Subject: Hotplate stirrer for teaching and routine laboratories

We sell bench equipment to colleges and water-testing laboratories. They ask us for a hotplate magnetic stirrer that warms and mixes up to 3 litres in their own glassware. We expect to sell 4,000 a year at a middle price, so cost matters, but not ahead of safety.

The largest beaker is 150 mm across and weighs 4 kg full. Its whole base must stand on the flat. The plate's temperature should be adjustable from 60 C or below to at least 300 C, and 3 litres of water should go from 20 to 60 C within an hour. Stirring should cover 100 to 1,400 rpm in water, with the 30 mm bars that users already own. Heating and stirring must work separately or together, and the user must see when the unit is on and when it is heating.

Benches are crowded. Please keep within 200 mm wide, 260 mm deep, 140 mm high and 4 kg. The supply is 120 V, 60 Hz, through detachable cords with IEC C13 connectors. Three units often share a 20 A circuit, so each may draw 600 W at most.

A unit may run at full heat for a whole working day, and its controls must then stay below 60 C. Beakers boil over, and the liquid must not reach the controls or live parts. If the temperature control fails, the heat must go off and stay off until somebody resets it. We will submit the product to IEC 61010-1 and 61010-2-010.

Our works makes small appliances. It machines, forms, welds and paints metal, moulds plastics and rubber, and assembles electronics. Regular suppliers cover castings, pressings, extrusions, glass, ceramics, springs and catalogue electrical parts.

# The design

## What the beaker and the water ask for

A 150 mm beaker needs a plate somewhat larger than itself. At 170 mm square, the skirt's draft and the 4.5 mm edge radius leave 160 mm flat. The full vessel weighs 39 N, so the load case is 40 N.

- Water: 3 kg x 4.19 kJ/kg K x 40 K = 503 kJ, which is 140 W over an hour.
- Bare plate at 350 C: 0.045 m² of top and skirt at an assumed 5 kW/m² loses about 225 W.

A 500 W heater covers either with a margin. The whole unit draws 505 W. A 190 mm plate would also fit the width limit, but its top is 25% larger and loses more heat without helping the beaker.

## Where the hot, moving and touched things go

| Choice | Taken | Alternative | Why the alternative loses |
|---|---|---|---|
| Controls | Sloping panel in front of the plate | Upright panel under the plate's front edge | Shallower, but the plate drips and radiates onto the knobs |
| Magnet drive | Motor directly below the plate | Motor at the side, with a belt | Saves height, of which 18 mm is already spare; adds a belt and a bearing near the heat |
| Motor | 12 V DC with a chopper | Shaded-pole motor with phase control | Its torque falls steeply with voltage, so 100 rpm is hard to hold |
| Magnets | Alnico | Neodymium | Stronger, but common grades fail well below the plate's temperature |
| Temperature control | Capillary thermostat | Probe and electronic switch | Closer control than the brief asks, with 4.2 A of heater current on the board |
| Heat barrier | Felt pad and two air gaps | Felt through the whole height | Soaks up a boil-over and blocks the motor's cooling air |

## Getting the field through a hot plate

Two 15 x 15 mm magnets stand 38 mm apart on a steel yoke, one north up and one south up. Their tops are 7 mm below the 4 mm aluminium plate, so 11 mm below the vessel. The heater runs round them at 54 mm radius.

The yoke is a channel with its flanges down. They raise its section from 33 to 60 mm² for the flux. Its corners sweep a 29.6 mm radius, and it passes the tray with more than 2 mm to spare. A turned hub is welded to it and locked on the motor shaft's flat, at a height set with a gauge.

With an assumed 8 ohm winding, 0.047 V s and 11 mN m of drag, 10 V at the motor gives (10 - 0.23 x 8) / 0.047 = 174 rad/s, about 1,650 rpm.

## A plate that grows more than its tray

Between its seats, 158 mm apart, the aluminium grows 158 x 330 K x 22e-6 = 1.15 mm at full heat. The cooler stainless tray grows less. A rigid joint would strain or slip, so each tray flange hangs on a 20 mm neck and ends in two arms, each 50 mm long from neck to screw. Each arm springs out by about 0.4 mm.

Four ribs in the plate rest on these arms, and side screws clamp them. If the vessel and plate, about 50 N, bear on one side only, the tray's edge between the posts sees 50 x 120 / 4 = 1,500 N mm. On a strip 44 x 2 mm that is 51 MPa.

## Losing heat before it reaches the knobs

A 10 mm glass-fibre felt lies on the tray, and the heater's rib squeezes it by 1.3 mm. Below come a 13 mm air gap, a 1.5 mm stainless shield, a 12 mm gap and a 0.8 mm shield. The steel posts stand on a 120 mm square and the ceramic spacers on a 139 mm square, so heat must also travel sideways through thin sheet.

A fan on the motor's lower end draws air through 26 slots in the base plate. The air leaves through the motor bracket and the 86 mm well in the deck.

## Controls, faults and spills

The left knob sets the speed and the right one the temperature. One lamp shows power, the other that the heater draws current. The heater's live wire runs through a 1,000:1 current transformer, which lights the lamp through a rectifier on the board with 4.2 A / 1,000 = 4.2 mA. A lamp on the thermostat's contacts could stay lit without heat after the cut-out trips. An isolating module supplies the 12 V side. The small parts of its chopper and of the lamp's rectifier aren't drawn.

A separate 400 C cut-out is pressed on the plate. It stays open until its button is pushed with a blade, through the upper air gap. The housing has two earth screws and the plate one. Clips hold the switch's long live wires off the fan.

A ridge 9 mm above the deck keeps spills off the panel. Ceramic beads carry the heater's leads down through the shields. Silicone seals the lead bushes and the grommet's bore, through which a pool could reach the mains wiring.

A cast rim, 6 mm high, stands round the well, which a pool on the deck could otherwise enter. It leaves 6.8 mm under the upper shield. That is 86 x 3.14 x 6.8 = about 1,840 mm² for the air, against 1,350 mm² in the bracket's slots.

## What 4,000 a year pays for

This volume repays casting dies and small moulds, but not progressive dies for large sheets.

| Pieces | Material | Process | What it asks of the shape |
|---|---|---|---|
| Housing | A380 aluminium | Die-cast, drilled, tapped, powder coated | 3 mm walls, draft, open bottom, a slide for the rear windows |
| Top plate | A380 aluminium | Die-cast round the heater, top faced | Ribs along the pull; three die pins hold the heater |
| Shields | 304 stainless | Laser cut | Flat, one thickness each |
| Tray | Quarter-hard 304 stainless | Laser cut, bent, then drilled and tapped | Only the two necks are bent |
| Motor bracket; base plate | DC01, painted; galvanised DX51D | Laser cut | Flat, 1.5 mm |
| Yoke | DC01 steel | Laser cut, bent, then drilled and tapped | Inner bend radius of one thickness |
| Hub | S235 steel | Turned; reamed after welding | Spigot and shoulder in one chucking |
| Posts | 303 stainless | Cut from hexagon bar | Stock section, through thread |
| Felt; overlay | Glass fibre; polycarbonate | Steel-rule die; overlay printed first | Plain outlines and holes |
| Knobs; caps | PC-ABS V0; 5052 aluminium | Moulded; blanked | Cored walls; plain disc |
| Feet | NBR rubber | Compression moulded | Taper, recess for the screw |
| Control board | FR4 | Etched and soldered | Mains kept in one corner |

Bought: motor, fan, heater, magnets, thermostat, cut-out, current transformer, supply module, potentiometer, C14 inlet with fuse, switch, ceramics, lamps and their light pipes, grommet, cable clips, earth lugs, standoffs, knob clips and fasteners.

## Building from the housing up

1. Fit the grommet, board, thermostat, overlay and knobs, then the inlet, switch, wiring supports and current transformer.
2. Screw the motor and fan under the deck. Set the magnet rotor from above.
3. Stack the lower shield, spacers and upper shield with its posts. Set the lead bushes in silicone, then add beads, tray and felt.
4. Fit the cut-out and leads to the upturned plate, lower it onto the tray and drive the side screws.
5. Slide the thermostat's bulb into the plate from the rear. Fill the bores of the lead bushes and the grommet with silicone from below. Close the base.

## Check against the brief

| Target | Verdict |
|---|---|
| 150 mm beaker on the flat | Met: 160 mm |
| 4 kg vessel | To be tested hot; the arms' springing adds an estimated 150 to 175 MPa, which may exceed hot annealed stainless steel's yield. The skirt has room for only slightly longer arms, so the tray is made of quarter-hard 304 |
| 60 C or below to 300 C | To be tested at the surface; the thermostat covers 50 to 350 C, but its bulb lies outside the heater's loop |
| 3 litres to 60 C in an hour | To be tested; needs 140 W of the 500 W |
| 100 to 1,400 rpm, 30 mm bar | To be tested; estimated 50 to 1,650 rpm, or 1,555 at the top with a low potentiometer |
| Heat and stir separately | Met: separate controls |
| See when it is on and heating | Met: one lamp shows power; the other follows the heater's current, so it also goes out when the cut-out trips |
| 200 x 260 x 140 mm | Met: 175 x 231 x 122 mm |
| 4 kg | Met: 3.3 kg by estimate |
| 120 V, C13 cord, 600 W | Met: C14 inlet, 505 W |
| Controls below 60 C | To be tested, above all without stirring, when the fan stands still |
| Boil-over | To be tested; the height of the well's 6 mm rim against both spills and cooling, and the silicone in the lead bushes and the grommet's bore against a pool on the deck. Still open at the rear: liquid off the plate's edge can run onto the inlet and the mains switch. A drip guard over both must be worked out; the model has none |
| Heat stays off after a fault | To be tested; the cut-out is reset by hand |
| IEC 61010-1 and 61010-2-010 | Open: the rear's drip guard, and the motor's resettable fuse and the third lamp described below, must go in first; then to be tested |
| Middle price at 4,000 a year | Not costed; bought parts, tooling and labour have to be priced |

I accept some weak spots for the price, but the drips at the rear, and the motor and the lamp below, need a cure. Without speed feedback, 100 rpm may drift by about 20 rpm. Protection of a jammed motor is missed: it draws about 1 A from a 0.85 A module and may reach its insulation's limit. A resettable fuse in its feed must cut it off; the rating has to be worked out, to carry the running 0.23 A in a warm housing and still trip in a cold one. A warning that lasts as long as the heat is missed too: the heat lamp goes out while the plate is still hot. A third lamp, with a sensor in the plate and a feed ahead of the mains switch, must stay lit until the plate has cooled. A sensor that bears 350 C, its circuit and its supply have to be worked out. Pulling the cord puts this lamp out, so the overlay also bears the printed hot-surface symbol. The overlay covers the screws of the board's standoffs, so tightening one means peeling it off.

The model that follows has no drip guard, resettable fuse or third lamp yet, and all three must be in it before release.

design.py (build123d, millimetres) builds the pieces and their assembly, and ends with product, the parts list, where each made piece names the folder of its shop programs. Its other words: bodies: what moves as one, the first standing still; joins: how the copies of a body hold; joints: a tree, each at 0 in the pose drawn; holds_by: the pair that keeps a setting, or hand, or load; cables: drawn only; order: each copy with the way it comes from, and how far; show: about six seconds of the product at work; comes_out: pulls right out; carries: the load of its use; yearly: how many are made in a year; spec: the ratings, loads, sizes and flows of such a product. Part 1 of 2:

FILE: design.py
"""Hotplate magnetic stirrer: 3 litres, 120 V, 500 W, 50 to 350 C, 100 to 1600 rpm. The panel faces -y; the rotor turns about z."""
from math import cos, degrees, radians, sin, tan

from build123d import *


UP = (Align.CENTER, Align.CENTER, Align.MIN)
DOWN = (Align.CENTER, Align.CENTER, Align.MAX)
FLIP = Rot(180, 0, 0)
CUT = Mode.SUBTRACT


def square(pitch):
    return [(x * pitch / 2, y * pitch / 2) for x in (-1, 1) for y in (-1, 1)]


def polar(radius, angle):
    return radius * cos(radians(angle)), radius * sin(radians(angle))


def at(points, z):
    return [Pos(x, y, z) for x, y in points]


def pair(middle, pitch):
    return [(middle[0] + side * pitch / 2, middle[1]) for side in (-1, 1)]


# Screws and sheet
CLEAR = {3: 3.4, 4: 4.5}
PITCH = {3: 0.5, 4: 0.7}
PAN_HEAD = {3: (5.6, 2.4), 4: (8, 3.1)}  # ISO 7045
BUTTON_D, BUTTON_H = 5.7, 1.65  # ISO 7380, M3
SUNK_HEAD = 2.24  # ISO 10642, in diameters
LOCK_D, LOCK_T = {3: 6, 4: 8, 7: 12, 10: 15}, {3: 0.4, 4: 0.5, 7: 0.5, 10: 0.5}  # toothed washers, DIN 6798; drawn flat
SPRING_D, SPRING_T = 9, 1  # conical washer for M4, DIN 6796, pressed flat
SHEET = 1.5  # every bend has an inner radius of one thickness

# Feet and base plate
FOOT_H, FOOT_D, FOOT_TIP_D = 7, 13, 11
FEET = [(side * x, y) for x, y in ((67.5, -113), (76, 62)) for side in (-1, 1)]
FOOT_WEB, FOOT_RECESS, FOOT_WASHER = 3, 7.4, 0.5  # a lock nut holds each foot without crushing it
BASE_T, BASE_GAP, LIP = 1.5, 0.4, 1.5  # the base plate lies in a rebate, whose ledge takes the feet's load
VENT_L, VENT_W = 40, 4  # cooling air for the motor
VENTS = [(x, y) for x in (-26, 26) for y in range(-60, 61, 10)]

# Housing: a bowed chin, a sloping panel, a ridge against spills, and a deck with a well for the rotor
WIDTH, FRONT_Y, REAR_Y = 173, -131, 86
EDGE_R, DRAFT = 2.5, 1.2
CHIN_W, CHIN_BOW, CHIN_BLEND = 131, 9, 10
RIDGE_Z, RIDGE_Y, RIDGE_DRAFT = 80, -94, 5
DECK_Z, WELL_D = 71, 86
RIM_H, RIM_HOLE = 6, 96  # a rim keeps pools out of the well; the lower shield's hole clears it
WALL, PANEL_WALL, ROOT_R = 3, 4, 1
BOSS_D, BOSS_DRAFT = {3: 7, 4: 9}, 4
SPACER_BOSS_H, BRACKET_BOSS_H = 5, 3
EARTH_BOSSES, EARTH_BOSS_H, EARTH_THREAD = [(-20, 62), (-50, 56)], 10, 9  # one for the inlet's earth, one for the plate's
CLIPS, CLIP_BORE, CLIP_T, CLIP_REACH = [(4, -66), (-58, 0)], 6.4, 1.2, 9  # P-clips relieve the board's long wires and hold the live ones off the fan
BLOCK_AT, BLOCK_SIZE, BLOCK_WEB, BLOCK_PITCH = (64, 14), (22, 18, 14), 3, 12  # a porcelain block takes the heater's bare lead ends
TRANSFORMER_AT, TRANSFORMER_SIZE, TRANSFORMER_REACH, TRANSFORMER_BORE = (55, -44), (18, 12, 18), 15, 6  # the heater's live wire runs through it, and its current lights the heat lamp
COLUMN_X, COLUMN_Y = 80, (FRONT_Y + 8, -8, REAR_Y - 8)
COLUMN_W, COLUMN_THREAD = 6, 8  # columns in the corners and side walls take the base screws
BASE_SCREWS = [(side * COLUMN_X, y) for y in COLUMN_Y for side in (-1, 1)]
CEILING_Z = DECK_Z - WALL

# Panel: its origin lies midway between the knobs, x to the right, y up the slope
SLOPE = 25
PANEL = Plane(Pos(0, -121, 57.5) * Rot(90 - SLOPE, 0, 0))
OVERLAY_W, OVERLAY_TOP, OVERLAY_BOTTOM = 164, 20, -20.5
OVERLAY_CHORD, OVERLAY_BOW = 129, 19
OVERLAY_T, OVERLAY_PLAY = 0.5, 0.3
KNOB_X = 44
STIR_AT, HEAT_AT = (-KNOB_X, 0), (KNOB_X, 0)
LAMPS, LENS_D = [(0, 8), (0, -9)], 3.3
PIPE_D, PIPE_L, LENS_PLAY = 2.8, 11.5, 0.2  # solid light pipes bring the lamps' light from the board
POT_BUSH, THERMOSTAT_BUSH, BUSH_L, BUSH_PITCH = 7, 10, 7, 0.75  # each control is held by a nut under its knob
BUSH_PLAY, NUT_HOLE, NUT_H = 0.5, 16, 2
POT_H, POT_KEY_X, THERMOSTAT_KEY_X = 14, -7.8, -12  # a lug keys each control to the panel
PANEL_HOLES = {POT_BUSH + BUSH_PLAY: [STIR_AT], THERMOSTAT_BUSH + BUSH_PLAY: [HEAT_AT], PIPE_D + LENS_PLAY: LAMPS,
               CLEAR[3]: [(POT_KEY_X - KNOB_X, 0), (THERMOSTAT_KEY_X + KNOB_X, 0)]}
FACE, BACK = PANEL.offset(-OVERLAY_T), PANEL.offset(-PANEL_WALL)

# Knobs: heights count from the skirt's rim
KNOB_GAP, KNOB_H = 1, 18.5
SKIRT_D, SKIRT_H, SHOULDER_H = 25, 3.5, 6
GRIP_D, GRIP_TOP_D = 18, 17
FLUTES, FLUTE_D, FLUTE_DEPTH = 18, 2.4, 0.45
CAP_D, CAP_T = 13.5, 0.5
OFF, POT_SWEEP, THERMOSTAT_SWEEP = -135, 300, 270
KNOB_WALL, KNOB_HUB_D, KNOB_HUB_Z = 1.8, 10, 6
SHAFT_D, SHAFT_FLAT, SHAFT_TOP, FLAT_L = 6, 4.5, 17, 12  # standard 6 mm flatted control shaft
KNOB_CLIP_T, KNOB_CLIP_GRIP, KNOB_CLIP_SLIT = 0.3, 0.3, 1.5  # an open, D-shaped spring clip in the flatted bore grips the shaft and carries the torque
KNOB_ROOF = SHAFT_TOP - KNOB_GAP

# Rear wall
REAR = Plane(Pos(0, REAR_Y, FOOT_H) * Rot(0, 0, 180) * Rot(90 - DRAFT, 0, 0))
INLET_AT, INLET_CUT = (-15, 28), (27.5, 31.5)  # IEC 60320 C14 with fuse drawer
INLET_PITCH, INLET_FLANGE = 36, 3  # countersunk ears let the connector seat
FUSE_Y, FUSE_D, FUSE_L, DRAWER = -10, 5.2, 20, (24, 7, 14)  # IEC 60127 fuse
SWITCH_AT, SWITCH_CUT = (25, 28), (19.5, 13.1)  # standard 21 x 15 rocker, with room for the powder coat
SWITCH_RECESS, SWITCH_WALL = (24, 18), 1.5  # its barbs take a panel of 2 at most
INLET_SCREWS = pair(INLET_AT, INLET_PITCH)

# Heat barrier: two shields and two air gaps
SHIELD_W, SHIELD_R, LOWER_T = 168, 4, 0.8
SPACERS, SPACER_H, SPACER_D, SPACER_TOP_D = square(139), 12, 15.5, 11
POSTS, POST_H, POST_AF = square(120), 13, 8
LEAD_X, LEAD_Y, BEAD_D, BEAD_H, LEAD_BUSH_H = 67, 46, 6, 10, 6.5
LEADS = [(LEAD_X, LEAD_Y), (-LEAD_X, LEAD_Y)]  # one heater lead in each string of beads: live on the right; neutral on the left
BEAD_BORE, BEAD_HOLE, TAIL_D, LEAD_HOLE = 2, 6.5, 4.7, 5  # the lowest bead is a bush that lines the deck
NOSE_D, NOSE_TIP_D, NOSE_H, NOSE_PLAY = 4.2, 3.7, 4, 0.1  # each bead caps the nose of the one below, and sheds spills
WAY_AT, WAY_HOLE, SHIELD_WAY, TRAY_WAY = (-10, 73), 10, 15, 8  # earth lead and capillary rise through a grommet and notches open to the rear
GROMMET_D, GROMMET_BORE, GROMMET_LIP = 14, 7, 2
SHIELD_Z = DECK_Z + LOWER_T + SPACER_H
POST_Z = SHIELD_Z + SHEET
TRAY_Z = POST_Z + POST_H

# Top plate and what it hides
PLATE_W, PLATE_H, PLATE_Z = 170, 24, 98
PLATE_R, PLATE_EDGE_R, PLATE_DRAFT = 8, 4.5, 1.5
SKIRT_SCREW_Y, SKIRT_SCREW_H = 60, 6
PLATE_T, PLATE_THREAD, RIB_DRAFT = 4, 5, 3
PLATE_EARTH_AT, PLATE_EARTH_H = (-40, 70), 9
SKIRT_BOSS, SKIRT_BOSS_W, SKIRT_HOLE = 3, 7, 3.6  # the skirt screws clamp these bosses to the tray's arms
REST_Y, REST_L, REST_W = 50, 6, 3  # four ribs seat the plate on the arms, with its holes in line
TRAY_T, TRAY_L, TRAY_HOLE, FLANGE_H = 2, 160, 60, 12
FLOOR_W, NECK_W, EYE_D = 148, 20, 9  # each flange hangs on a neck; its two arms spring out by 0.4 as the plate grows
PAD_W, PAD_FRONT, PAD_REAR, PAD_T = 150, -78, 41, 10  # insulation, squeezed by the heater's rib; it ends before the terminals
PAD_HOLE, PAD_EYE = 62, 10
HEATER_R, HEATER_D, RIB_W = 54, 6.5, 13  # the heater is cast into the middle of a rib
HEATER_GAP, DIP_R, SHEATH_END, HEATER_END = 20, 6.5, 2, 5.5  # its cold ends turn down at the rear
PROPS, PROP_D = [polar(HEATER_R, angle) for angle in (30, 150, 270)], 3  # three pins of the die carry it
BULB_D, BULB_L, BULB_PLAY, BULB_DROP = 4, 40, 0.1, 4  # the thermostat's bulb slides into a drilled pocket from the rear
POCKET_AT, POCKET_W, POCKET_H, POCKET_SLOT = (-64, 72), 8.5, 8, 8
KEEPER_DROP, KEEPER_THREAD, KEEPER_L, KEEPER_H = 4.4, 6, 11, 12  # a screw's head laps over the bulb's end
CUTOUT_AT, CUTOUT_D, CUTOUT_CAP = (44, 66), 16, 4.5  # half-inch disc thermostat
CUTOUT_PITCH, CUTOUT_FLANGE, CUTOUT_DRAW = 24.5, 0.5, 0.3  # its bosses are lower than its cap, so that the flange's ears press it on
RESET_D, RESET_L, RESET_HOLE = 3, 21, 5  # its reset button passes through the tray, and is pressed with a blade from the air gap
CUTOUT_SCREWS = pair(CUTOUT_AT, CUTOUT_PITCH)
UNDER_Z = PLATE_Z + PLATE_H - PLATE_T
HEATER_Z, CUTOUT_Z = PLATE_Z + PLATE_H - HEATER_D, UNDER_Z - CUTOUT_CAP + CUTOUT_DRAW
TRAY_W = PLATE_W - 2 * (WALL + SKIRT_BOSS)
SKIRT_SCREWS = [Rot(0, 0, turn) * Pos(side * SKIRT_SCREW_Y, -PLATE_W / 2, PLATE_Z) * Rot(90 - PLATE_DRAFT, 0, 0) * Pos(0, SKIRT_SCREW_H)
                for turn in (90, 270) for side in (-1, 1)]
FLANGE_HOLES = [Pos(0, 0, -TRAY_Z) * place * Pos(0, 0, -WALL - SKIRT_BOSS) for place in SKIRT_SCREWS]
BEND_H = 2 * TRAY_T * tan(radians(45 + PLATE_DRAFT / 2))
HEATER = Pos(0, 0, HEATER_Z) * Rot(0, 0, 90)
POCKET = Pos(*POCKET_AT, UNDER_Z) * Rot(0, 0, 180) * Rot(90 + RIB_DRAFT, 0, 0) * Pos(0, -BULB_DROP)
KEEPER = POCKET * Pos(0, -KEEPER_DROP)

# Motor and rotor
YOKE_L, YOKE_W, YOKE_Z, ROTOR_TURN = 55, 22, 84.5, 55  # a channel whose two flanges hang down into the shield's hole
YOKE_H = 11.5
MAGNETS, MAGNET_D, MAGNET_H = pair((0, 0), 38), 15, 15  # one north up, one south up
MAGNET_BORE = 3.1  # countersunk screws in the tapped yoke centre them
HUB_D = 15
HUB_H, HUB_CHAMFER, SET_SCREW_DROP, SET_SCREW_L = 20, 0.4, 14, 5  # the set screw lies below the flanges
SPIGOT_D, SPIGOT_H, SPIGOT_PLAY = 8, 2.5, 0.02  # the spigot centres the yoke's reamed hole
MOTOR_D, MOTOR_H, MOTOR_SHAFT_D, MOTOR_FLAT = 52, 42, 5, 0.5
MOTOR_BOSS_D, MOTOR_BOSS_H = 9.8, 3  # its bearing's boss centres it in the bracket
MOTOR_SCREWS = [polar(15, angle) for angle in (45, 225)]
BRACKET_W, BRACKET_HOLE, BRACKET_SCREWS = 96, 10, square(82)
AIR_R, AIR_L, AIR_W = 35, 44, 8  # four slots, too narrow for a finger, let the cooling air out through the well
FAN_D, FAN_H, FAN_GAP, FAN_FIT = 60, 7, 2, 0.06  # on the shaft's lower end
BRACKET_Z = CEILING_Z - BRACKET_BOSS_H - SHEET
ROTOR_Z = YOKE_Z + YOKE_H - SHEET
ROTOR = Pos(0, 0, ROTOR_Z) * Rot(0, 0, ROTOR_TURN)
SET_SCREW = Pos(HUB_D / 2, 0, -SET_SCREW_DROP) * Rot(0, 90, 0)

# Control board: its parts face inward, so its x runs against the panel's
BOARD_X, BOARD_Y, BOARD_T, BOARD_R = (-18, 72), (-34, 18), 1.6, 2
BOARD_SCREWS = [(x, y) for x in (-12, 66) for y in (-17, 12)]
BOARD_HOLE, STANDOFF_H = 3.2, POT_H  # the potentiometer's insulating switch case seats on the board
POT_PINS = [(-5, 5), (0, 5), (5, 5), (-4, -4), (4, -4)]  # track, wiper, track and the switch's two
LED_PINS, PIN_D, PIN_HOLE = pair((0, 0), 2.54), 0.6, 1
PADS = {"live": (10, -31), "neutral": (3, -31), "motor feed": (68, -4), "motor return": (68, 2), "lamp feed": (-14, 1), "lamp return": (-14, -5)}
WIRE_HOLE = 1.45
MODULE_AT, MODULE_SIZE, MODULE_CORNER = (19, -18), (45.7, 25.4, 21.5), (-3.6, -14.2)  # the 12 V supply, placed by its first pin
MODULE_PINS, MODULE_HOLE = [(0, 0), (0, -10.75), (38.5, -10.75), (38.5, -2.75)], 1.5  # neutral, live, minus and plus
PANEL_SCREWS = [(-x, y) for x, y in BOARD_SCREWS]
BOARD = BACK.location * Rot(0, 180, 0) * Pos(0, 0, STANDOFF_H)

# Terminals, each in its part's own axes
LUG_L, LUG_T, BLADE_L = 14, 0.8, 8
INLET_BLADES = {"live": (7, -8, -26), "neutral": (-7, 2, -26), "earth": (0, 9, -26)}
SWITCH_BLADES = [(x, 0, -17) for x in (-3.5, 3.5)]
THERMOSTAT_BLADES, CAPILLARY_AT = [(x, -8, -40) for x in (-10, 10)], (0, 8, -32)
SPARE_BLADES = [(x, -y, z) for x, y, z in THERMOSTAT_BLADES]  # the thermostat's second pole stays unused
TRANSFORMER_LEADS = [(TRANSFORMER_REACH, y, -TRANSFORMER_SIZE[2]) for y in (-3, 3)]
CUTOUT_BLADES = [(x, 0, -13) for x in (-4, 4)]
MOTOR_BLADES = [(x, -MOTOR_D / 2 - BLADE_L, 7 - MOTOR_H) for x in (4, -4)]
HEATER_ENDS = {side: Rot(0, 0, side * HEATER_GAP) * Pos(HEATER_R, 0) for side in (-1, 1)}
HEATER_PINS = [end * Pos(0, -side * DIP_R, -DIP_R) * FLIP for side, end in HEATER_ENDS.items()]
BLOCK_POLES = [(x, 0, BLOCK_SIZE[2] / 2) for x, _ in pair((0, 0), BLOCK_PITCH)]


def tapped(d, depth):
    """A blind thread below z = 0, with the tap drill running on for three pitches."""
    with BuildPart() as hole:
        Cylinder(d / 2, depth, align=DOWN)
        Cylinder((d - PITCH[d]) / 2, depth + 3 * PITCH[d], align=DOWN)
    return hole.part


def boss(d, height):
    """A drafted boss with a rounded root, hanging from z = 0."""
    with BuildPart() as part:
        with BuildSketch(Plane.XZ) as section:
            tip, root = BOSS_D[d] / 2, BOSS_D[d] / 2 + height * tan(radians(BOSS_DRAFT))
            Polygon((0, -height), (tip, -height), (root, 0), (root + 1, 0), (root + 1, 1), (0, 1), align=None)
            fillet(section.vertices().sort_by_distance((root, 0))[0], 0.8)
        revolve(axis=Axis.Z)
    return part.part


def channel(width, height, thickness, lean=0):
    """The section of a sheet with both edges bent up."""
    top = width / 2 - height * tan(radians(lean))
    with BuildSketch() as section:
        with BuildLine():
            FilletPolyline((-top, height), (-width / 2, 0), (width / 2, 0), (top, height), radius=2 * thickness)
            offset(amount=thickness, side=Side.LEFT)
        make_face()
    return section.sketch


def bowed(width, near, far, chord, bow):
    """An outline between y = near and y = far whose near edge bows out over a chord."""
    with BuildSketch() as outline:
        with BuildLine():
            Polyline((chord / 2, near), (width / 2, near), (width / 2, far), (-width / 2, far), (-width / 2, near), (-chord / 2, near))
            ThreePointArc((-chord / 2, near), (0, near - bow), (chord / 2, near))
        make_face()
    return outline.sketch


def footprint(inset):
    with BuildSketch() as outline:
        add(bowed(WIDTH - 2 * inset, FRONT_Y + inset, REAR_Y - inset, CHIN_W, CHIN_BOW))
        fillet([v for v in outline.vertices() if abs(v.X) < COLUMN_X], CHIN_BLEND + inset)
    return outline.sketch


def base_outline(inset, corner):
    with BuildSketch() as outline:
        add(footprint(inset))
        fillet([v for v in outline.vertices() if abs(v.X) > COLUMN_X], corner)
    return outline.sketch


def overlay_outline(play=0):
    return bowed(OVERLAY_W + 2 * play, OVERLAY_BOTTOM - play, OVERLAY_TOP + play, OVERLAY_CHORD, OVERLAY_BOW)


def housing_form(wall, panel_wall):
    """The housing's outside or, with walls, the room in it."""
    step_y, step_z = RIDGE_Y - wall, DECK_Z - wall
    rise = RIDGE_Z - DECK_Z + 1
    with BuildPart() as form:
        with BuildSketch(Plane.XY.offset(FOOT_H)):
            add(footprint(wall))
        extrude(amount=RIDGE_Z - wall - FOOT_H, taper=DRAFT)
        split(bisect_by=PANEL.offset(-panel_wall), keep=Keep.BOTTOM)
        with BuildSketch(Plane.YZ):
            Polygon((step_y, step_z), (REAR_Y, step_z), (REAR_Y, step_z + rise), (step_y - rise * tan(radians(RIDGE_DRAFT)), step_z + rise), align=None)
        extrude(amount=WIDTH, both=True, mode=CUT)
        fillet([e for e in form.edges() if e.center().Z > FOOT_H + 1], ROOT_R if wall else EDGE_R)
    return form.part


def housing_room():
    """What the die's core forms: the room, less columns and bosses."""
    with BuildPart() as room:
        add(housing_form(WALL, PANEL_WALL))
        with BuildSketch(Plane.XY.offset(FOOT_H + BASE_T)):
            for y, corner in zip(COLUMN_Y, (-1, 0, 1)):
                with Locations([(side * (COLUMN_X + COLUMN_W / 2), y + corner * COLUMN_W / 2) for side in (-1, 1)]):
                    RectangleRounded(2 * COLUMN_W, (1 + abs(corner)) * COLUMN_W, 2.5)
        extrude(amount=RIDGE_Z, taper=-DRAFT, mode=CUT)
        fillet([e for e in room.edges(Select.NEW) if e.center().Z > FOOT_H + 2 * BASE_T], ROOT_R)
        for places, d, height in ((SPACERS, 3, SPACER_BOSS_H), (BRACKET_SCREWS + CLIPS + [BLOCK_AT, TRANSFORMER_AT], 3, BRACKET_BOSS_H), (EARTH_BOSSES, 4, EARTH_BOSS_H)):
            with Locations(at(places, CEILING_Z)):
                add(boss(d, height), mode=CUT)
        with BuildSketch(Plane.XY.offset(DECK_Z + RIM_H)):
            Circle(WELL_D / 2)
        extrude(amount=-RIM_H - WALL - 1, taper=-BOSS_DRAFT)
        with BuildSketch(Plane.XY.offset(FOOT_H)):
            add(base_outline(LIP, ROOT_R))
        extrude(amount=BASE_T, taper=DRAFT)
    return room.part


def rear_windows():
    with BuildPart() as windows:
        for place, size, depth in ((INLET_AT, INLET_CUT, WALL), (SWITCH_AT, SWITCH_CUT, WALL), (SWITCH_AT, SWITCH_RECESS, WALL - SWITCH_WALL)):
            with BuildSketch(REAR.offset(-depth)):
                with Locations(place):
                    Rectangle(*size)
            extrude(amount=depth + 1, taper=-BOSS_DRAFT)
    return windows.part


def housing_outside():
    with BuildPart() as outside:
        add(housing_form(0, 0))
        with Locations((0, 0, DECK_Z)):  # the well's rim
            Cone(WELL_D / 2 + WALL, WELL_D / 2 + WALL - RIM_H * tan(radians(BOSS_DRAFT)), RIM_H, align=UP)
        fillet(outside.edges().filter_by(GeomType.CIRCLE).filter_by_position(Axis.Z, DECK_Z - 0.1, DECK_Z + 0.1).sort_by(SortBy.RADIUS)[-1], ROOT_R)
        with BuildSketch(FACE):
            add(overlay_outline(OVERLAY_PLAY))
        extrude(amount=2 * OVERLAY_T, mode=CUT)
        with BuildSketch(Plane(FACE.location * Pos(0, OVERLAY_TOP + OVERLAY_PLAY) * Rot(0, 90, 0))):  # the recess runs out upward
            Polygon((0, 0), (-1, 0), (-1, 1 / tan(radians(SLOPE - BOSS_DRAFT))), align=None)
        extrude(amount=OVERLAY_W / 2 + OVERLAY_PLAY, both=True, mode=CUT)
    return outside.part

def make_housing():
    with BuildPart() as housing:
        add(housing_outside())
        add([housing_room(), rear_windows()], mode=CUT)
        with Locations(at(SPACERS + BRACKET_SCREWS + CLIPS + [BLOCK_AT, TRANSFORMER_AT], DECK_Z)):
            Hole(3 / 2, WALL + SPACER_BOSS_H)
        with Locations(at(LEADS, DECK_Z)):
            Hole(LEAD_HOLE / 2, WALL)
        with Locations((*WAY_AT, DECK_Z)):
            Hole(WAY_HOLE / 2, WALL)
        with Locations([place * FLIP for place in at(BASE_SCREWS, FOOT_H + BASE_T)]):
            add(tapped(3, COLUMN_THREAD), mode=CUT)
        with Locations([place * FLIP for place in at(EARTH_BOSSES, CEILING_Z - EARTH_BOSS_H)]):
            add(tapped(4, EARTH_THREAD), mode=CUT)
        with Locations(FACE):
            for d, places in PANEL_HOLES.items():
                with Locations(places):
                    Hole(d / 2, PANEL_WALL)
            with Locations(PANEL_SCREWS):
                CounterSinkHole(CLEAR[3] / 2, SUNK_HEAD * 3 / 2, PANEL_WALL, 90)
        with Locations(REAR), Locations(INLET_SCREWS):
            Hole(CLEAR[3] / 2, WALL + 1)
    return housing.part


def plate_form(wall, top):
    """The top plate's outside or, with walls, the room under it."""
    with BuildPart() as form:
        with BuildSketch(Plane.XY.offset(PLATE_Z)):
            RectangleRounded(PLATE_W - 2 * wall, PLATE_W - 2 * wall, PLATE_R - wall)
        extrude(amount=PLATE_H - top, taper=PLATE_DRAFT)
        fillet(form.edges().group_by(Axis.Z)[-1], PLATE_EDGE_R - wall)
    return form.part

def plate_room():
    """What the die's core forms: the room under the plate and a slot for the bulb, less ribs and bosses."""
    with BuildPart() as room:
        add(plate_form(WALL, PLATE_T))
        for z, y, size in ((PLATE_Z, SKIRT_SCREW_Y, (2 * SKIRT_BOSS, SKIRT_BOSS_W)), (TRAY_Z + FLANGE_H, REST_Y, (2 * REST_L, REST_W))):
            with BuildSketch(Plane.XY.offset(z)), GridLocations(PLATE_W - 2 * WALL, 2 * y, 2, 2):
                RectangleRounded(*size, 1)
            extrude(amount=PLATE_H, taper=-PLATE_DRAFT, mode=CUT)
            fillet([e for e in room.edges(Select.NEW) if e.center().Z > z + 1], ROOT_R)
        with BuildSketch(Plane.XY.offset(UNDER_Z)):
            end = 90 + HEATER_GAP - degrees(DIP_R / HEATER_R)
            SlotArc(CenterArc((0, 0), HEATER_R, end, 540 - 2 * end, mode=Mode.PRIVATE), RIB_W)
        extrude(amount=HEATER_Z - DIP_R - UNDER_Z, taper=RIB_DRAFT, mode=CUT)
        fillet(room.edges().filter_by_position(Axis.Z, HEATER_Z - DIP_R - 0.1, HEATER_Z - DIP_R + 0.1).filter_by(GeomType.CIRCLE), 2)
        for length, height in ((BULB_L + 4, POCKET_H), (KEEPER_L, KEEPER_H)):
            with BuildSketch(Plane.XY.offset(UNDER_Z)), Locations(POCKET_AT):
                RectangleRounded(POCKET_W, length, 2, align=(Align.CENTER, Align.MAX))
            extrude(amount=-height, taper=RIB_DRAFT, mode=CUT)
        fillet([e for e in room.edges().group_by(Axis.Z)[-1] if max(abs(e.center().X), abs(e.center().Y)) < POCKET_AT[1] + 1], ROOT_R)
        for places, d, z in ((CUTOUT_SCREWS, 3, CUTOUT_Z), ([PLATE_EARTH_AT], 4, UNDER_Z - PLATE_EARTH_H)):
            with Locations(at(places, UNDER_Z)):
                add(boss(d, UNDER_Z - z), mode=CUT)
        with Locations(at(PROPS, HEATER_Z)):
            Cone(PROP_D / 2 + DIP_R * tan(radians(BOSS_DRAFT)), PROP_D / 2, DIP_R, align=DOWN)
        with BuildSketch(Plane.XY.offset(UNDER_Z)), Locations((POCKET_AT[0], PLATE_W / 2)):
            Rectangle(POCKET_SLOT, 4 * WALL)
        extrude(amount=PLATE_Z - UNDER_Z, taper=-RIB_DRAFT)
        add(plate_form(0, 0), mode=Mode.INTERSECT)
    return room.part


def make_top_plate():
    with BuildPart() as plate:
        add(plate_form(0, 0))
        add([plate_room(), HEATER * make_heater()], mode=CUT)
        with Locations([place * FLIP for place in at(CUTOUT_SCREWS, CUTOUT_Z)]):
            add(tapped(3, PLATE_THREAD), mode=CUT)
        with Locations(KEEPER):
            add(tapped(3, KEEPER_THREAD), mode=CUT)
        with Locations(Pos(*PLATE_EARTH_AT, UNDER_Z - PLATE_EARTH_H) * FLIP):
            add(tapped(4, EARTH_THREAD), mode=CUT)
        with Locations(POCKET):
            Hole((BULB_D + BULB_PLAY) / 2, BULB_L + 0.5)
        with Locations(SKIRT_SCREWS):
            Hole(SKIRT_HOLE / 2, WALL + SKIRT_BOSS + 1)
    return plate.part


def notched(width, length, way):
    """A sheet's outline with the notch for earth lead and capillary."""
    with BuildSketch() as outline:
        RectangleRounded(width, length, SHIELD_R)
        SlotCenterPoint((WAY_AT[0], length / 2), WAY_AT, way, mode=CUT)
        fillet([v for v in outline.vertices() if abs(v.X - WAY_AT[0]) < way and v.Y > length / 2 - 1], 2)
    return outline.sketch


def tray_arms():
    """One flange, from the end of its bend upward: two arms, each with an eye for a skirt screw."""
    with BuildSketch() as arms:
        Rectangle(2 * SKIRT_SCREW_Y + EYE_D, FLANGE_H - BEND_H, align=(Align.CENTER, Align.MIN))
        with Locations(pair((0, FLANGE_H - BEND_H), 2 * SKIRT_SCREW_Y)):
            Rectangle(EYE_D, FLANGE_H - TRAY_T, align=(Align.CENTER, Align.MAX))
        fillet(arms.vertices(), 1)
    return arms.sketch


def make_tray():
    with BuildPart() as tray:
        with BuildSketch():
            add(notched(FLOOR_W, TRAY_L, TRAY_WAY))
        extrude(amount=TRAY_T)
        with BuildSketch(Plane.XZ):
            add(channel(TRAY_W, BEND_H + 1, TRAY_T, PLATE_DRAFT))
        extrude(amount=NECK_W / 2, both=True)
        for turn in (90, 270):
            with BuildSketch(Plane(Rot(0, 0, turn) * Pos(0, -TRAY_W / 2) * Rot(90 - PLATE_DRAFT, 0, 0) * Pos(0, BEND_H))):
                add(tray_arms())
            extrude(amount=-TRAY_T)
        Hole(TRAY_HOLE / 2)
        with Locations(POSTS):
            Hole(CLEAR[4] / 2)
        with Locations(LEADS):
            Hole(LEAD_HOLE / 2)
        with Locations(CUTOUT_AT):
            Hole(RESET_HOLE / 2)
        with Locations(FLANGE_HOLES):
            Hole(3 / 2, TRAY_T + 1)
    return tray.part


def make_insulation():
    with BuildPart() as insulation:
        with BuildSketch(), Locations((0, PAD_FRONT)):
            RectangleRounded(PAD_W, PAD_REAR - PAD_FRONT, SHIELD_R, align=(Align.CENTER, Align.MIN))
        extrude(amount=PAD_T)
        Hole(PAD_HOLE / 2)
        with Locations(POSTS[::2]):
            Hole(PAD_EYE / 2)
    return insulation.part


def shield_sheet(thickness, hole):
    with BuildPart() as shield:
        with BuildSketch():
            add(notched(SHIELD_W, SHIELD_W, SHIELD_WAY))
        extrude(amount=thickness)
        Hole(hole / 2)
        with Locations(SPACERS):
            Hole(CLEAR[3] / 2)
        with Locations(LEADS):
            Hole(BEAD_HOLE / 2)
    return shield.part


def make_lower_shield():
    return shield_sheet(LOWER_T, RIM_HOLE)


def make_upper_shield():
    with BuildPart() as shield:
        add(shield_sheet(SHEET, WELL_D))
        with Locations(POSTS):
            Hole(CLEAR[4] / 2)
    return shield.part


def tapped_hexagon(across_flats, height, d):
    with BuildPart() as hexagon:
        with BuildSketch():
            RegularPolygon(across_flats / 2, 6, major_radius=False)
        extrude(amount=height)
        Hole(d / 2)
    return hexagon.part


def make_post():
    return tapped_hexagon(POST_AF, POST_H, 4)


def make_base_plate():
    with BuildPart() as base:
        with BuildSketch():
            add(base_outline(LIP + BASE_GAP, EDGE_R))
            with Locations(VENTS):
                SlotOverall(VENT_L, VENT_W, mode=CUT)
        extrude(amount=BASE_T)
        with Locations(BASE_SCREWS + FEET):
            Hole(CLEAR[3] / 2)
    return base.part


def make_foot():
    with BuildPart() as foot:
        Cone(FOOT_TIP_D / 2, FOOT_D / 2, FOOT_H, align=UP)
        fillet(foot.edges().sort_by(Axis.Z)[0], 1)
        with Locations(FLIP):
            CounterBoreHole(CLEAR[3] / 2, FOOT_RECESS / 2, FOOT_H - FOOT_WEB)
    return foot.part


def make_overlay():
    with BuildPart() as overlay:
        with BuildSketch():
            add(overlay_outline())
        extrude(amount=OVERLAY_T)
        with Locations(STIR_AT, HEAT_AT):
            Hole(NUT_HOLE / 2)
        with Locations(LAMPS):
            Hole((LENS_D + LENS_PLAY) / 2)
    return overlay.part


def flatted(d, across):
    with BuildSketch() as section:
        Circle(d / 2)
        with Locations((across - d / 2, 0)):
            Rectangle(d, d, align=(Align.MIN, Align.CENTER), mode=CUT)
    return section.sketch


def knob_room():
    """The knob is cored out round its hub, whose flatted bore takes the clip."""
    rim, grip, top, hub = SKIRT_D / 2 - KNOB_WALL, GRIP_D / 2 - KNOB_WALL, GRIP_TOP_D / 2 - KNOB_WALL, KNOB_HUB_D / 2
    with BuildPart() as room:
        with BuildSketch(Plane.XZ) as section:
            Polygon((0, 0), (rim, 0), (rim - 0.2, SKIRT_H - 1.2), (grip, SHOULDER_H - 1.4), (top, KNOB_ROOF), (hub + 0.2, KNOB_ROOF), (hub, KNOB_HUB_Z), (0, KNOB_HUB_Z), align=None)
            fillet([v for v in section.vertices() if v.X > hub + 0.1 and v.Y > 0], 0.6)
        revolve(axis=Axis.Z)
        with BuildSketch(Plane.XY.offset(KNOB_ROOF)):
            add(flatted(SHAFT_D + 2 * KNOB_CLIP_T, SHAFT_FLAT + 2 * KNOB_CLIP_T))
        extrude(amount=-KNOB_ROOF, taper=-0.6)
    return room.part


def knob_outside():
    lean = (GRIP_D - GRIP_TOP_D) / 2
    flute_r = GRIP_D / 2 + FLUTE_D / 2 - FLUTE_DEPTH
    with BuildPart() as knob:
        with BuildSketch(Plane.XZ) as section:
            Polygon((0, 0), (SKIRT_D / 2, 0), (SKIRT_D / 2 - 0.2, SKIRT_H), (GRIP_D / 2, SHOULDER_H), (GRIP_TOP_D / 2, KNOB_H), (0, KNOB_H), align=None)
            fillet([v for v in section.vertices() if v.X > 0 and v.Y > 0], 0.8)
        revolve(axis=Axis.Z)
        with BuildPart(mode=Mode.PRIVATE) as flute:
            with BuildSketch(Plane.XY.offset(SHOULDER_H + 1)), Locations((flute_r, 0)):
                Circle(FLUTE_D / 2)
            extrude(amount=KNOB_H - SHOULDER_H, dir=(-lean, 0, KNOB_H - SHOULDER_H))
        with PolarLocations(0, FLUTES):
            add(flute.part, mode=CUT)
        with BuildSketch(Plane.XZ):  # the pointer, a groove in the skirt
            Polygon((GRIP_D / 2 + 0.8, SHOULDER_H - 1), (SKIRT_D / 2, SKIRT_H - 0.6), (SKIRT_D / 2, SHOULDER_H), (GRIP_D / 2 + 0.7, SHOULDER_H), align=None)
        extrude(amount=0.5, both=True, mode=CUT)
        with Locations((0, 0, KNOB_H)):
            Cone(CAP_D / 2 + 0.1, CAP_D / 2 + 0.15, CAP_T, align=DOWN, mode=CUT)
    return knob.part


def make_knob():
    with BuildPart() as knob:
        add(knob_outside())
        add(knob_room(), mode=CUT)
    return knob.part


def make_knob_cap():
    with BuildPart() as cap:
        Cylinder(CAP_D / 2, CAP_T, align=UP)
    return cap.part


def make_motor_bracket():
    with BuildPart() as bracket:
        with BuildSketch():
            RectangleRounded(BRACKET_W, BRACKET_W, 6)
            with PolarLocations(AIR_R, 4):
                SlotOverall(AIR_L, AIR_W, rotation=90, mode=CUT)
        extrude(amount=SHEET)
        Hole(BRACKET_HOLE / 2)
        with Locations(BRACKET_SCREWS):
            Hole(CLEAR[3] / 2)
        with Locations(MOTOR_SCREWS):
            Hole(CLEAR[4] / 2)
    return bracket.part


def make_yoke():
    with BuildPart() as yoke:
        with BuildSketch(Plane.YZ):
            add(channel(YOKE_W, YOKE_H, SHEET))
        extrude(amount=YOKE_L / 2, both=True)
        Hole(SPIGOT_D / 2)
        with Locations(MAGNETS):
            Hole(3 / 2)
    return yoke.part


def make_hub():
    with BuildPart() as hub:
        Cylinder(HUB_D / 2, HUB_H, align=DOWN)
        Cylinder((SPIGOT_D - SPIGOT_PLAY) / 2, SPIGOT_H, align=UP)
        chamfer(hub.edges().sort_by(Axis.Z)[-1], HUB_CHAMFER)
        Hole(MOTOR_SHAFT_D / 2)
        with Locations(SET_SCREW):
            Hole(3 / 2, HUB_D / 2)
    return hub.part


def make_board():
    with BuildPart() as board:
        with BuildSketch():
            with Locations((BOARD_X[0], BOARD_Y[0])):
                RectangleRounded(BOARD_X[1] - BOARD_X[0], BOARD_Y[1] - BOARD_Y[0], BOARD_R, align=Align.MIN)
        extrude(amount=BOARD_T)
        with Locations(BOARD_SCREWS):
            Hole(BOARD_HOLE / 2)
        for places, pins in (([(KNOB_X, 0)], POT_PINS), (LAMPS, LED_PINS)):
            with Locations(places), Locations(pins):
                Hole(PIN_HOLE / 2)
        with Locations(MODULE_AT), Locations(MODULE_PINS):
            Hole(MODULE_HOLE / 2)
        with Locations(list(PADS.values())):
            Hole(WIRE_HOLE / 2)
    return board.part


def make_screw(d, length):
    head_d, head_h = PAN_HEAD[d]
    with BuildPart() as screw:
        Cylinder(head_d / 2, head_h, align=UP)
        fillet(screw.edges().sort_by(Axis.Z)[-1], head_h * 0.6)
        with BuildSketch(Plane.XY.offset(head_h)):
            Rectangle(d, d / 4)
            Rectangle(d / 4, d)
        extrude(amount=-head_h * 0.6, mode=CUT)
        Cylinder(d / 2, length, align=DOWN)
    return screw.part


def make_button_screw(d, length):
    with BuildPart() as screw:
        with BuildSketch(Plane.XZ):
            with BuildLine():
                Polyline((0.4 * d, BUTTON_H), (0, BUTTON_H), (0, -length), (d / 2, -length), (d / 2, 0), (BUTTON_D / 2, 0), (BUTTON_D / 2, 0.3))
                RadiusArc((0.4 * d, BUTTON_H), (BUTTON_D / 2, 0.3), d)
            make_face()
        revolve(axis=Axis.Z)
        with BuildSketch(Plane.XY.offset(BUTTON_H)):
            RegularPolygon(d / 3, 6, major_radius=False)
        extrude(amount=-d / 3, mode=CUT)
    return screw.part


def make_lock_washer(d):
    return make_ring(LOCK_D[d], d + 0.2, LOCK_T[d])


def make_lock_screw(d, length, kind=make_screw):
    """A screw with a captive toothed washer."""
    with BuildPart() as screw:
        add(make_lock_washer(d))
        with Locations((0, 0, LOCK_T[d])):
            add(kind(d, length))
    return screw.part


def make_lock_nut(across_flats, height, d):
    """A nut on a toothed washer."""
    with BuildPart() as nut:
        add(make_lock_washer(d))
        with Locations((0, 0, LOCK_T[d])):
            add(tapped_hexagon(across_flats, height, d))
    return nut.part


def make_sunk_screw(d, length):
    with BuildPart() as screw:
        Cone(d / 2, SUNK_HEAD * d / 2, (SUNK_HEAD - 1) * d / 2, align=DOWN)
        Cylinder(d / 2, length, align=DOWN)
        with BuildSketch():
            RegularPolygon(d / 3, 6, major_radius=False)
        extrude(amount=-d / 3, mode=CUT)
    return screw.part


def make_knob_clip():
    """Sprung into the knob's bore, with its flat side sprung against the shaft's."""
    with BuildPart() as clip:
        with BuildSketch():
            add(flatted(SHAFT_D + 2 * KNOB_CLIP_T + KNOB_CLIP_GRIP, SHAFT_FLAT + 2 * KNOB_CLIP_T + KNOB_CLIP_GRIP))
            add(flatted(SHAFT_D, SHAFT_FLAT - KNOB_CLIP_GRIP), mode=CUT)
            Rectangle(SHAFT_D, KNOB_CLIP_SLIT, align=(Align.MAX, Align.CENTER), mode=CUT)
        extrude(amount=KNOB_HUB_Z - KNOB_ROOF)
    return clip.part


def make_set_screw(length):
    with BuildPart() as screw:
        Cylinder(3 / 2, length, align=DOWN)
        with BuildSketch():
            RegularPolygon(0.75, 6, major_radius=False)
        extrude(amount=-1.5, mode=CUT)
    return screw.part


def make_ring(d, bore, height, top_d=None):
    with BuildPart() as ring:
        with BuildSketch(Plane.XZ):
            Polygon((bore / 2, 0), (d / 2, 0), ((top_d or d) / 2, height), (bore / 2, height), align=None)
        revolve(axis=Axis.Z)
    return ring.part


def make_magnet():
    with BuildPart() as magnet:
        Cylinder(MAGNET_D / 2, MAGNET_H, align=DOWN)
        CounterSinkHole(MAGNET_BORE / 2, SUNK_HEAD * 3 / 2, counter_sink_angle=90)
    return magnet.part

def make_bead(height=BEAD_H, bush=False):
    """A nose on top; below, a socket or a bush's tail."""
    with BuildPart() as bead:
        Cylinder(BEAD_D / 2, height, align=UP)
        fillet(bead.edges().filter_by(GeomType.CIRCLE), 0.4)
        with Locations((0, 0, height)):
            Cone(NOSE_D / 2, NOSE_TIP_D / 2, NOSE_H, align=UP)
        if bush:
            Cylinder(TAIL_D / 2, WALL + 1, align=DOWN)
        else:
            Cone((NOSE_D + NOSE_PLAY) / 2, (NOSE_TIP_D + NOSE_PLAY) / 2, NOSE_H + NOSE_PLAY, align=UP, mode=CUT)
        Hole(BEAD_BORE / 2)
    return bead.part


def make_grommet():
    with BuildPart() as grommet:
        Cylinder(WAY_HOLE / 2, WALL)
        with Locations((0, 0, WALL / 2)):
            Cylinder(GROMMET_D / 2, GROMMET_LIP, align=UP)
        with Locations((0, 0, -WALL / 2)):
            Cone(WAY_HOLE / 2 - 0.5, WAY_HOLE / 2 + 1, GROMMET_LIP, align=DOWN)
        Hole(GROMMET_BORE / 2)
    return grommet.part


def make_terminal_block():
    with BuildPart() as block:
        Box(*BLOCK_SIZE, align=UP)
        with Locations((0, 0, BLOCK_SIZE[2])):
            CounterBoreHole(CLEAR[3] / 2, 3.25, BLOCK_SIZE[2] - BLOCK_WEB)
        with Locations(BLOCK_POLES):
            Cylinder(1.5, BLOCK_SIZE[1], rotation=(90, 0, 0), mode=CUT)
            with GridLocations(0, BLOCK_SIZE[1] / 2, 1, 2), Locations((0, 0, 4)):  # the clamping screws lie sunk
                Cylinder(2, 3, align=UP, mode=CUT)
    return block.part


def make_clip():
    with BuildPart() as clip:
        with BuildSketch(Plane.XZ):
            Rectangle(2 * CLIP_REACH - 4, 2 * CLIP_T, align=(Align.CENTER, Align.MAX))
            with Locations((-CLIP_REACH, -CLIP_BORE / 2 - CLIP_T)):
                Circle(CLIP_BORE / 2 + CLIP_T)
                Circle(CLIP_BORE / 2, mode=CUT)
        extrude(amount=9.5 / 2, both=True)
        Hole(CLEAR[3] / 2)
    return clip.part


def make_current_transformer():
    """A block on a screwed ear, with a bore for the heater's live wire."""
    with BuildPart() as transformer:
        with Locations((-4, 0)):
            Box(TRANSFORMER_REACH + 4, 8, 2 * CLIP_T, align=(Align.MIN, Align.CENTER, Align.MAX))
        with Locations((TRANSFORMER_REACH, 0)):
            Box(*TRANSFORMER_SIZE, align=DOWN)
        with Locations((TRANSFORMER_REACH, 0, -TRANSFORMER_SIZE[2] / 2)):
            Cylinder(TRANSFORMER_BORE / 2, TRANSFORMER_SIZE[1], rotation=(90, 0, 0), mode=CUT)
        Hole(CLEAR[3] / 2)
    return transformer.part


def make_lug():
    with BuildPart() as lug:
        with BuildSketch():
            Circle(4)
            Rectangle(LUG_L, 4, align=(Align.MIN, Align.CENTER))
        extrude(amount=LUG_T)
        with Locations((LUG_L - 3, 0, 2)):
            Cylinder(1.8, 6, rotation=(0, 90, 0))
        Hole(4.3 / 2)
    return lug.part

def make_heater():
    """A loop round the magnets; its cold ends turn down."""
    with BuildPart() as heater:
        with BuildSketch(Plane(HEATER_ENDS[1] * Rot(90, 0, 0))):
            Circle(HEATER_D / 2)
        revolve(axis=Axis.Z, revolution_arc=360 - 2 * HEATER_GAP)
        for side, end in HEATER_ENDS.items():
            with BuildSketch(Plane(end * Rot(90, 0, 0))):
                Circle(HEATER_D / 2)
            revolve(axis=Axis((0, 0, -DIP_R), (side, 0, 0)).located(end), revolution_arc=90)
        with Locations(HEATER_PINS):
            Cylinder(HEATER_D / 2, SHEATH_END, align=UP)
            Cylinder(1.2, HEATER_END, align=UP)
    return heater.part


def make_rod(d, length):
    with BuildPart() as rod:
        Cylinder(d / 2, length, rotation=(0, 90, 0))
    return rod.part


def make_cutout():
    with BuildPart() as cutout:
        Cylinder(CUTOUT_D / 2, 10, align=DOWN)
        fillet(cutout.edges().sort_by(Axis.Z)[-1], 0.6)
        with BuildSketch(Plane.XY.offset(CUTOUT_DRAW - CUTOUT_CAP)):  # the flange, with its ears drawn up as fitted
            SlotCenterToCenter(CUTOUT_PITCH, 7)
            with GridLocations(CUTOUT_PITCH, 0, 2, 1):
                Circle(CLEAR[3] / 2, mode=CUT)
        extrude(amount=-CUTOUT_FLANGE)
        Cylinder(RESET_D / 2, RESET_L, align=DOWN)
        with Locations(CUTOUT_BLADES):
            Box(0.8, 4.8, 4, align=UP)
    return cutout.part


def make_motor():
    with BuildPart() as motor:
        Cylinder(MOTOR_D / 2, MOTOR_H, align=DOWN)
        fillet(motor.edges().filter_by(GeomType.CIRCLE), 2)
        Cylinder(MOTOR_BOSS_D / 2, MOTOR_BOSS_H, align=UP)
        chamfer(motor.edges().sort_by(Axis.Z)[-1], 0.5)
        with Locations(MOTOR_BLADES):
            Box(4.8, BLADE_L + 2, 0.8, align=(Align.CENTER, Align.MIN, Align.CENTER))
        Hole(MOTOR_SHAFT_D / 2 + 0.02)
        with Locations(MOTOR_SCREWS):
            Hole(4 / 2, 7)
    return motor.part


def make_fan():
    with BuildPart() as fan:
        Cylinder(7, FAN_H)
        with PolarLocations(FAN_D / 4 + 2, 5):
            Box(FAN_D / 2 - 6, 14, 1, rotation=(22, 0, 0))
        Hole((MOTOR_SHAFT_D - FAN_FIT) / 2)
    return fan.part


def make_shaft(d, length, across, flat_length):
    """A shaft with a flat, down from its free end."""
    with BuildPart() as shaft:
        with BuildSketch():
            add(flatted(d, across))
        extrude(amount=-flat_length)
        with Locations((0, 0, -flat_length)):
            Cylinder(d / 2, length - flat_length, align=DOWN)
    return shaft.part


def control_bush(d, key_x):
    """What a control shows the panel: a threaded bush and a key lug."""
    with BuildPart() as bush:
        Cylinder(d / 2, BUSH_L, align=UP)
        with Locations((key_x, 0)):
            Box(1.2, 2.6, 2.4, align=UP)
    return bush.part


def make_potentiometer():
    with BuildPart() as pot:
        Cylinder(8.5, POT_H, align=DOWN)
        add(control_bush(POT_BUSH, POT_KEY_X))
        with Locations((0, 0, BUSH_L)):
            Hole(SHAFT_D / 2 + 0.03, BUSH_L + 6)
        with Locations(at(POT_PINS, -POT_H)):
            Cylinder(PIN_HOLE / 2 - 0.1, BOARD_T + 1.5, align=DOWN)
    return pot.part


def make_thermostat():
    with BuildPart() as thermostat:
        Box(38, 18, 8, align=DOWN)
        add(control_bush(THERMOSTAT_BUSH, THERMOSTAT_KEY_X))
        with Locations((0, 0, -8)):
            Box(36, 32, 24, align=DOWN)
        with Locations(THERMOSTAT_BLADES + SPARE_BLADES):
            Box(6.3, 0.8, BLADE_L, align=UP)
        with Locations((0, 0, BUSH_L)):
            Hole(SHAFT_D / 2 + 0.03, BUSH_L + 6)
    return thermostat.part


def make_power_module():
    with BuildPart() as module:
        with Locations(MODULE_CORNER):
            Box(*MODULE_SIZE, align=Align.MIN)
        with Locations(MODULE_PINS):
            Cylinder(0.5, BOARD_T + 1.5, align=DOWN)
    return module.part


def make_led():
    with BuildPart() as led:
        Cylinder(1.5, 5.2, align=UP)
        fillet(led.edges().sort_by(Axis.Z)[-1], 1.4)
        Cylinder(1.9, 1, align=UP)
        with Locations(LED_PINS):
            Cylinder(PIN_D / 2, BOARD_T + 1.5, align=DOWN)
    return led.part


def make_light_pipe():
    with BuildPart() as pipe:
        Cylinder(LENS_D / 2, OVERLAY_T + 0.2, align=UP)
        fillet(pipe.edges().sort_by(Axis.Z)[-1], OVERLAY_T)
        Cylinder(PIPE_D / 2, PIPE_L, align=DOWN)
    return pipe.part


def make_inlet():
    with BuildPart() as inlet:
        with BuildSketch():
            RectangleRounded(31, 35, 2)
            SlotCenterToCenter(INLET_PITCH, 9)
        extrude(amount=INLET_FLANGE)
        with Locations(at(pair((0, 0), INLET_PITCH), INLET_FLANGE)):
            CounterSinkHole(CLEAR[3] / 2, SUNK_HEAD * 3 / 2, counter_sink_angle=90)
        Box(INLET_CUT[0] - 0.5, INLET_CUT[1] - 0.5, 18, align=DOWN)
        with BuildSketch(Plane.XY.offset(INLET_FLANGE)) as mouth:  # IEC 60320 C14
            with Locations((0, 5)):
                Rectangle(24.5, 16.5)
                chamfer(mouth.vertices().group_by(Axis.Y)[-1], 4.5)
            with Locations((-7, 3), (7, 3), (0, 7)):
                Rectangle(2, 4, mode=CUT)
        extrude(amount=-17, mode=CUT)
        with Locations((0, FUSE_Y, INLET_FLANGE)):
            Box(*DRAWER, align=DOWN, mode=CUT)
        with Locations(list(INLET_BLADES.values())):
            Box(0.8, 4.8, BLADE_L, align=UP)
    return inlet.part


def make_fuse_drawer():
    with BuildPart() as drawer:
        Box(DRAWER[0] - 0.1, DRAWER[1] - 0.1, DRAWER[2], align=DOWN)
        with BuildSketch(Plane.YZ), Locations((0, -DRAWER[2] / 2)):
            SlotCenterPoint((FUSE_D, 0), (0, 0), FUSE_D)
        extrude(amount=FUSE_L / 2, both=True, mode=CUT)
    return drawer.part


def make_switch():
    with BuildPart() as switch:
        Box(21, 15, 2, align=UP)
        Box(19, 12.7, 11, align=DOWN)
        with BuildSketch(Plane.XZ):
            Polygon((-8, 2), (8, 2), (8, 5), (0, 3), (-8, 3), align=None)
        extrude(amount=5, both=True)
        with Locations(SWITCH_BLADES):
            Box(0.8, 4.8, 6, align=UP)
    return switch.part


# Places
STIR, HEAT = (PANEL.location * Pos(place) * Rot(0, 0, OFF) for place in (STIR_AT, HEAT_AT))
POT, THERMOSTAT = (BACK.location * Pos(place) for place in (STIR_AT, HEAT_AT))
INLET, SWITCH = REAR.location * Pos(INLET_AT), REAR.location * Pos(*SWITCH_AT, SWITCH_WALL - WALL)
MOTOR, CUTOUT = Pos(0, 0, BRACKET_Z), Pos(*CUTOUT_AT, UNDER_Z)
CLIP_SEATS, BLOCK = at(CLIPS, CEILING_Z - BRACKET_BOSS_H), Pos(*BLOCK_AT, CEILING_Z - BRACKET_BOSS_H) * FLIP
TRANSFORMER = Pos(*TRANSFORMER_AT, CEILING_Z - BRACKET_BOSS_H)
EARTHS = [place * FLIP for place in at(EARTH_BOSSES, CEILING_Z - EARTH_BOSS_H) + at([PLATE_EARTH_AT], UNDER_Z - PLATE_EARTH_H)]

if __name__ == "__main__":
    m3x5, m4x8, nut = make_lock_screw(3, 5), make_lock_screw(4, 8), make_lock_nut(5.5, 2.4, 3)
    control_shaft = make_shaft(SHAFT_D, SHAFT_TOP + PANEL_WALL + 6, SHAFT_FLAT, FLAT_L)
    motor_shaft = make_shaft(MOTOR_SHAFT_D - 0.02, ROTOR_Z + SPIGOT_H - BRACKET_Z + MOTOR_H + FAN_GAP + FAN_H, MOTOR_SHAFT_D - MOTOR_FLAT - 0.01, HUB_H + 5)
    assembly = Compound(children=[
        Location() * make_housing(),  # Housing-1
        FACE.location * make_overlay(),  # Overlay-1
        *[place * Pos(0, 0, KNOB_GAP) * make_knob() for place in (STIR, HEAT)],  # Knob
        *[place * Pos(0, 0, KNOB_GAP + KNOB_H - CAP_T) * make_knob_cap() for place in (STIR, HEAT)],  # Knob cap
        *[place * Pos(0, 0, SHAFT_TOP) * make_knob_clip() for place in (STIR, HEAT)],  # Knob clip
        BOARD * make_board(),  # Control board-1
        BOARD * Pos(*MODULE_AT, BOARD_T) * make_power_module(),  # Power supply-1
        POT * make_potentiometer(),  # Potentiometer-1
        STIR * Pos(0, 0, SHAFT_TOP) * control_shaft,  # Potentiometer shaft-1
        FACE.location * Pos(STIR_AT) * make_lock_nut(10, NUT_H, POT_BUSH),  # Panel nut-1
        BACK.location * Pos(*LAMPS[0], -STANDOFF_H) * make_led(),  # Power lamp-1
        BACK.location * Pos(*LAMPS[1], -STANDOFF_H) * make_led(),  # Heat lamp-1
        *[FACE.location * place * make_light_pipe() for place in at(LAMPS, 0)],  # Light pipe
        *[BOARD * place * tapped_hexagon(5.5, STANDOFF_H, 3) for place in at(BOARD_SCREWS, -STANDOFF_H)],  # Standoff
        *[BOARD * place * make_screw(3, 8) for place in at(BOARD_SCREWS, BOARD_T)],  # Board screw
        *[FACE.location * place * make_sunk_screw(3, 10) for place in at(PANEL_SCREWS, 0)],  # Panel screw
        THERMOSTAT * make_thermostat(),  # Thermostat-1
        HEAT * Pos(0, 0, SHAFT_TOP) * control_shaft,  # Thermostat spindle-1
        FACE.location * Pos(HEAT_AT) * make_lock_nut(12, NUT_H, THERMOSTAT_BUSH),  # Thermostat nut-1
        INLET * make_inlet(),  # Mains inlet-1
        *[REAR.location * place * make_sunk_screw(3, 10) for place in at(INLET_SCREWS, INLET_FLANGE)],  # Inlet screw
        *[REAR.location * place * FLIP * Rot(0, 0, 30) * nut for place in at(INLET_SCREWS, -WALL)],  # Inlet nut
        INLET * Pos(0, FUSE_Y, INLET_FLANGE) * make_fuse_drawer(),  # Fuse drawer-1
        INLET * Pos(0, FUSE_Y, INLET_FLANGE - DRAWER[2] / 2) * make_rod(FUSE_D, FUSE_L),  # Fuse-1
        SWITCH * make_switch(),  # Mains switch-1
        *[place * make_lock_washer(4) for place in EARTHS],  # Earth washer
        *[place * Pos(0, 0, LOCK_T[4]) * make_lug() for place in EARTHS],  # Earth lug
        *[place * Pos(0, 0, LOCK_T[4] + LUG_T) * make_ring(SPRING_D, 4.3, SPRING_T) for place in EARTHS],  # Earth spring washer
        *[place * Pos(0, 0, LOCK_T[4] + LUG_T + SPRING_T) * make_screw(4, 10) for place in EARTHS],  # Earth screw
        *[place * make_clip() for place in CLIP_SEATS],  # Cable clip
        *[place * Pos(0, 0, -2 * CLIP_T) * FLIP * make_screw(3, 8) for place in CLIP_SEATS],  # Clip screw
        BLOCK * make_terminal_block(),  # Terminal block-1
        BLOCK * Pos(0, 0, BLOCK_WEB) * make_screw(3, 8),  # Block screw-1
        TRANSFORMER * make_current_transformer(),  # Current transformer-1
        TRANSFORMER * Pos(0, 0, -2 * CLIP_T) * FLIP * make_screw(3, 8),  # Transformer screw-1
        Pos(*WAY_AT, DECK_Z - WALL / 2) * make_grommet(),  # Grommet-1
        MOTOR * make_motor_bracket(),  # Motor bracket-1
        MOTOR * make_motor(),  # Motor-1
        ROTOR * Pos(0, 0, SPIGOT_H) * motor_shaft,  # Motor shaft-1
        MOTOR * Pos(0, 0, -MOTOR_H - FAN_GAP - FAN_H / 2) * make_fan(),  # Fan-1
        *[place * m4x8 for place in at(MOTOR_SCREWS, BRACKET_Z + SHEET)],  # Motor screw
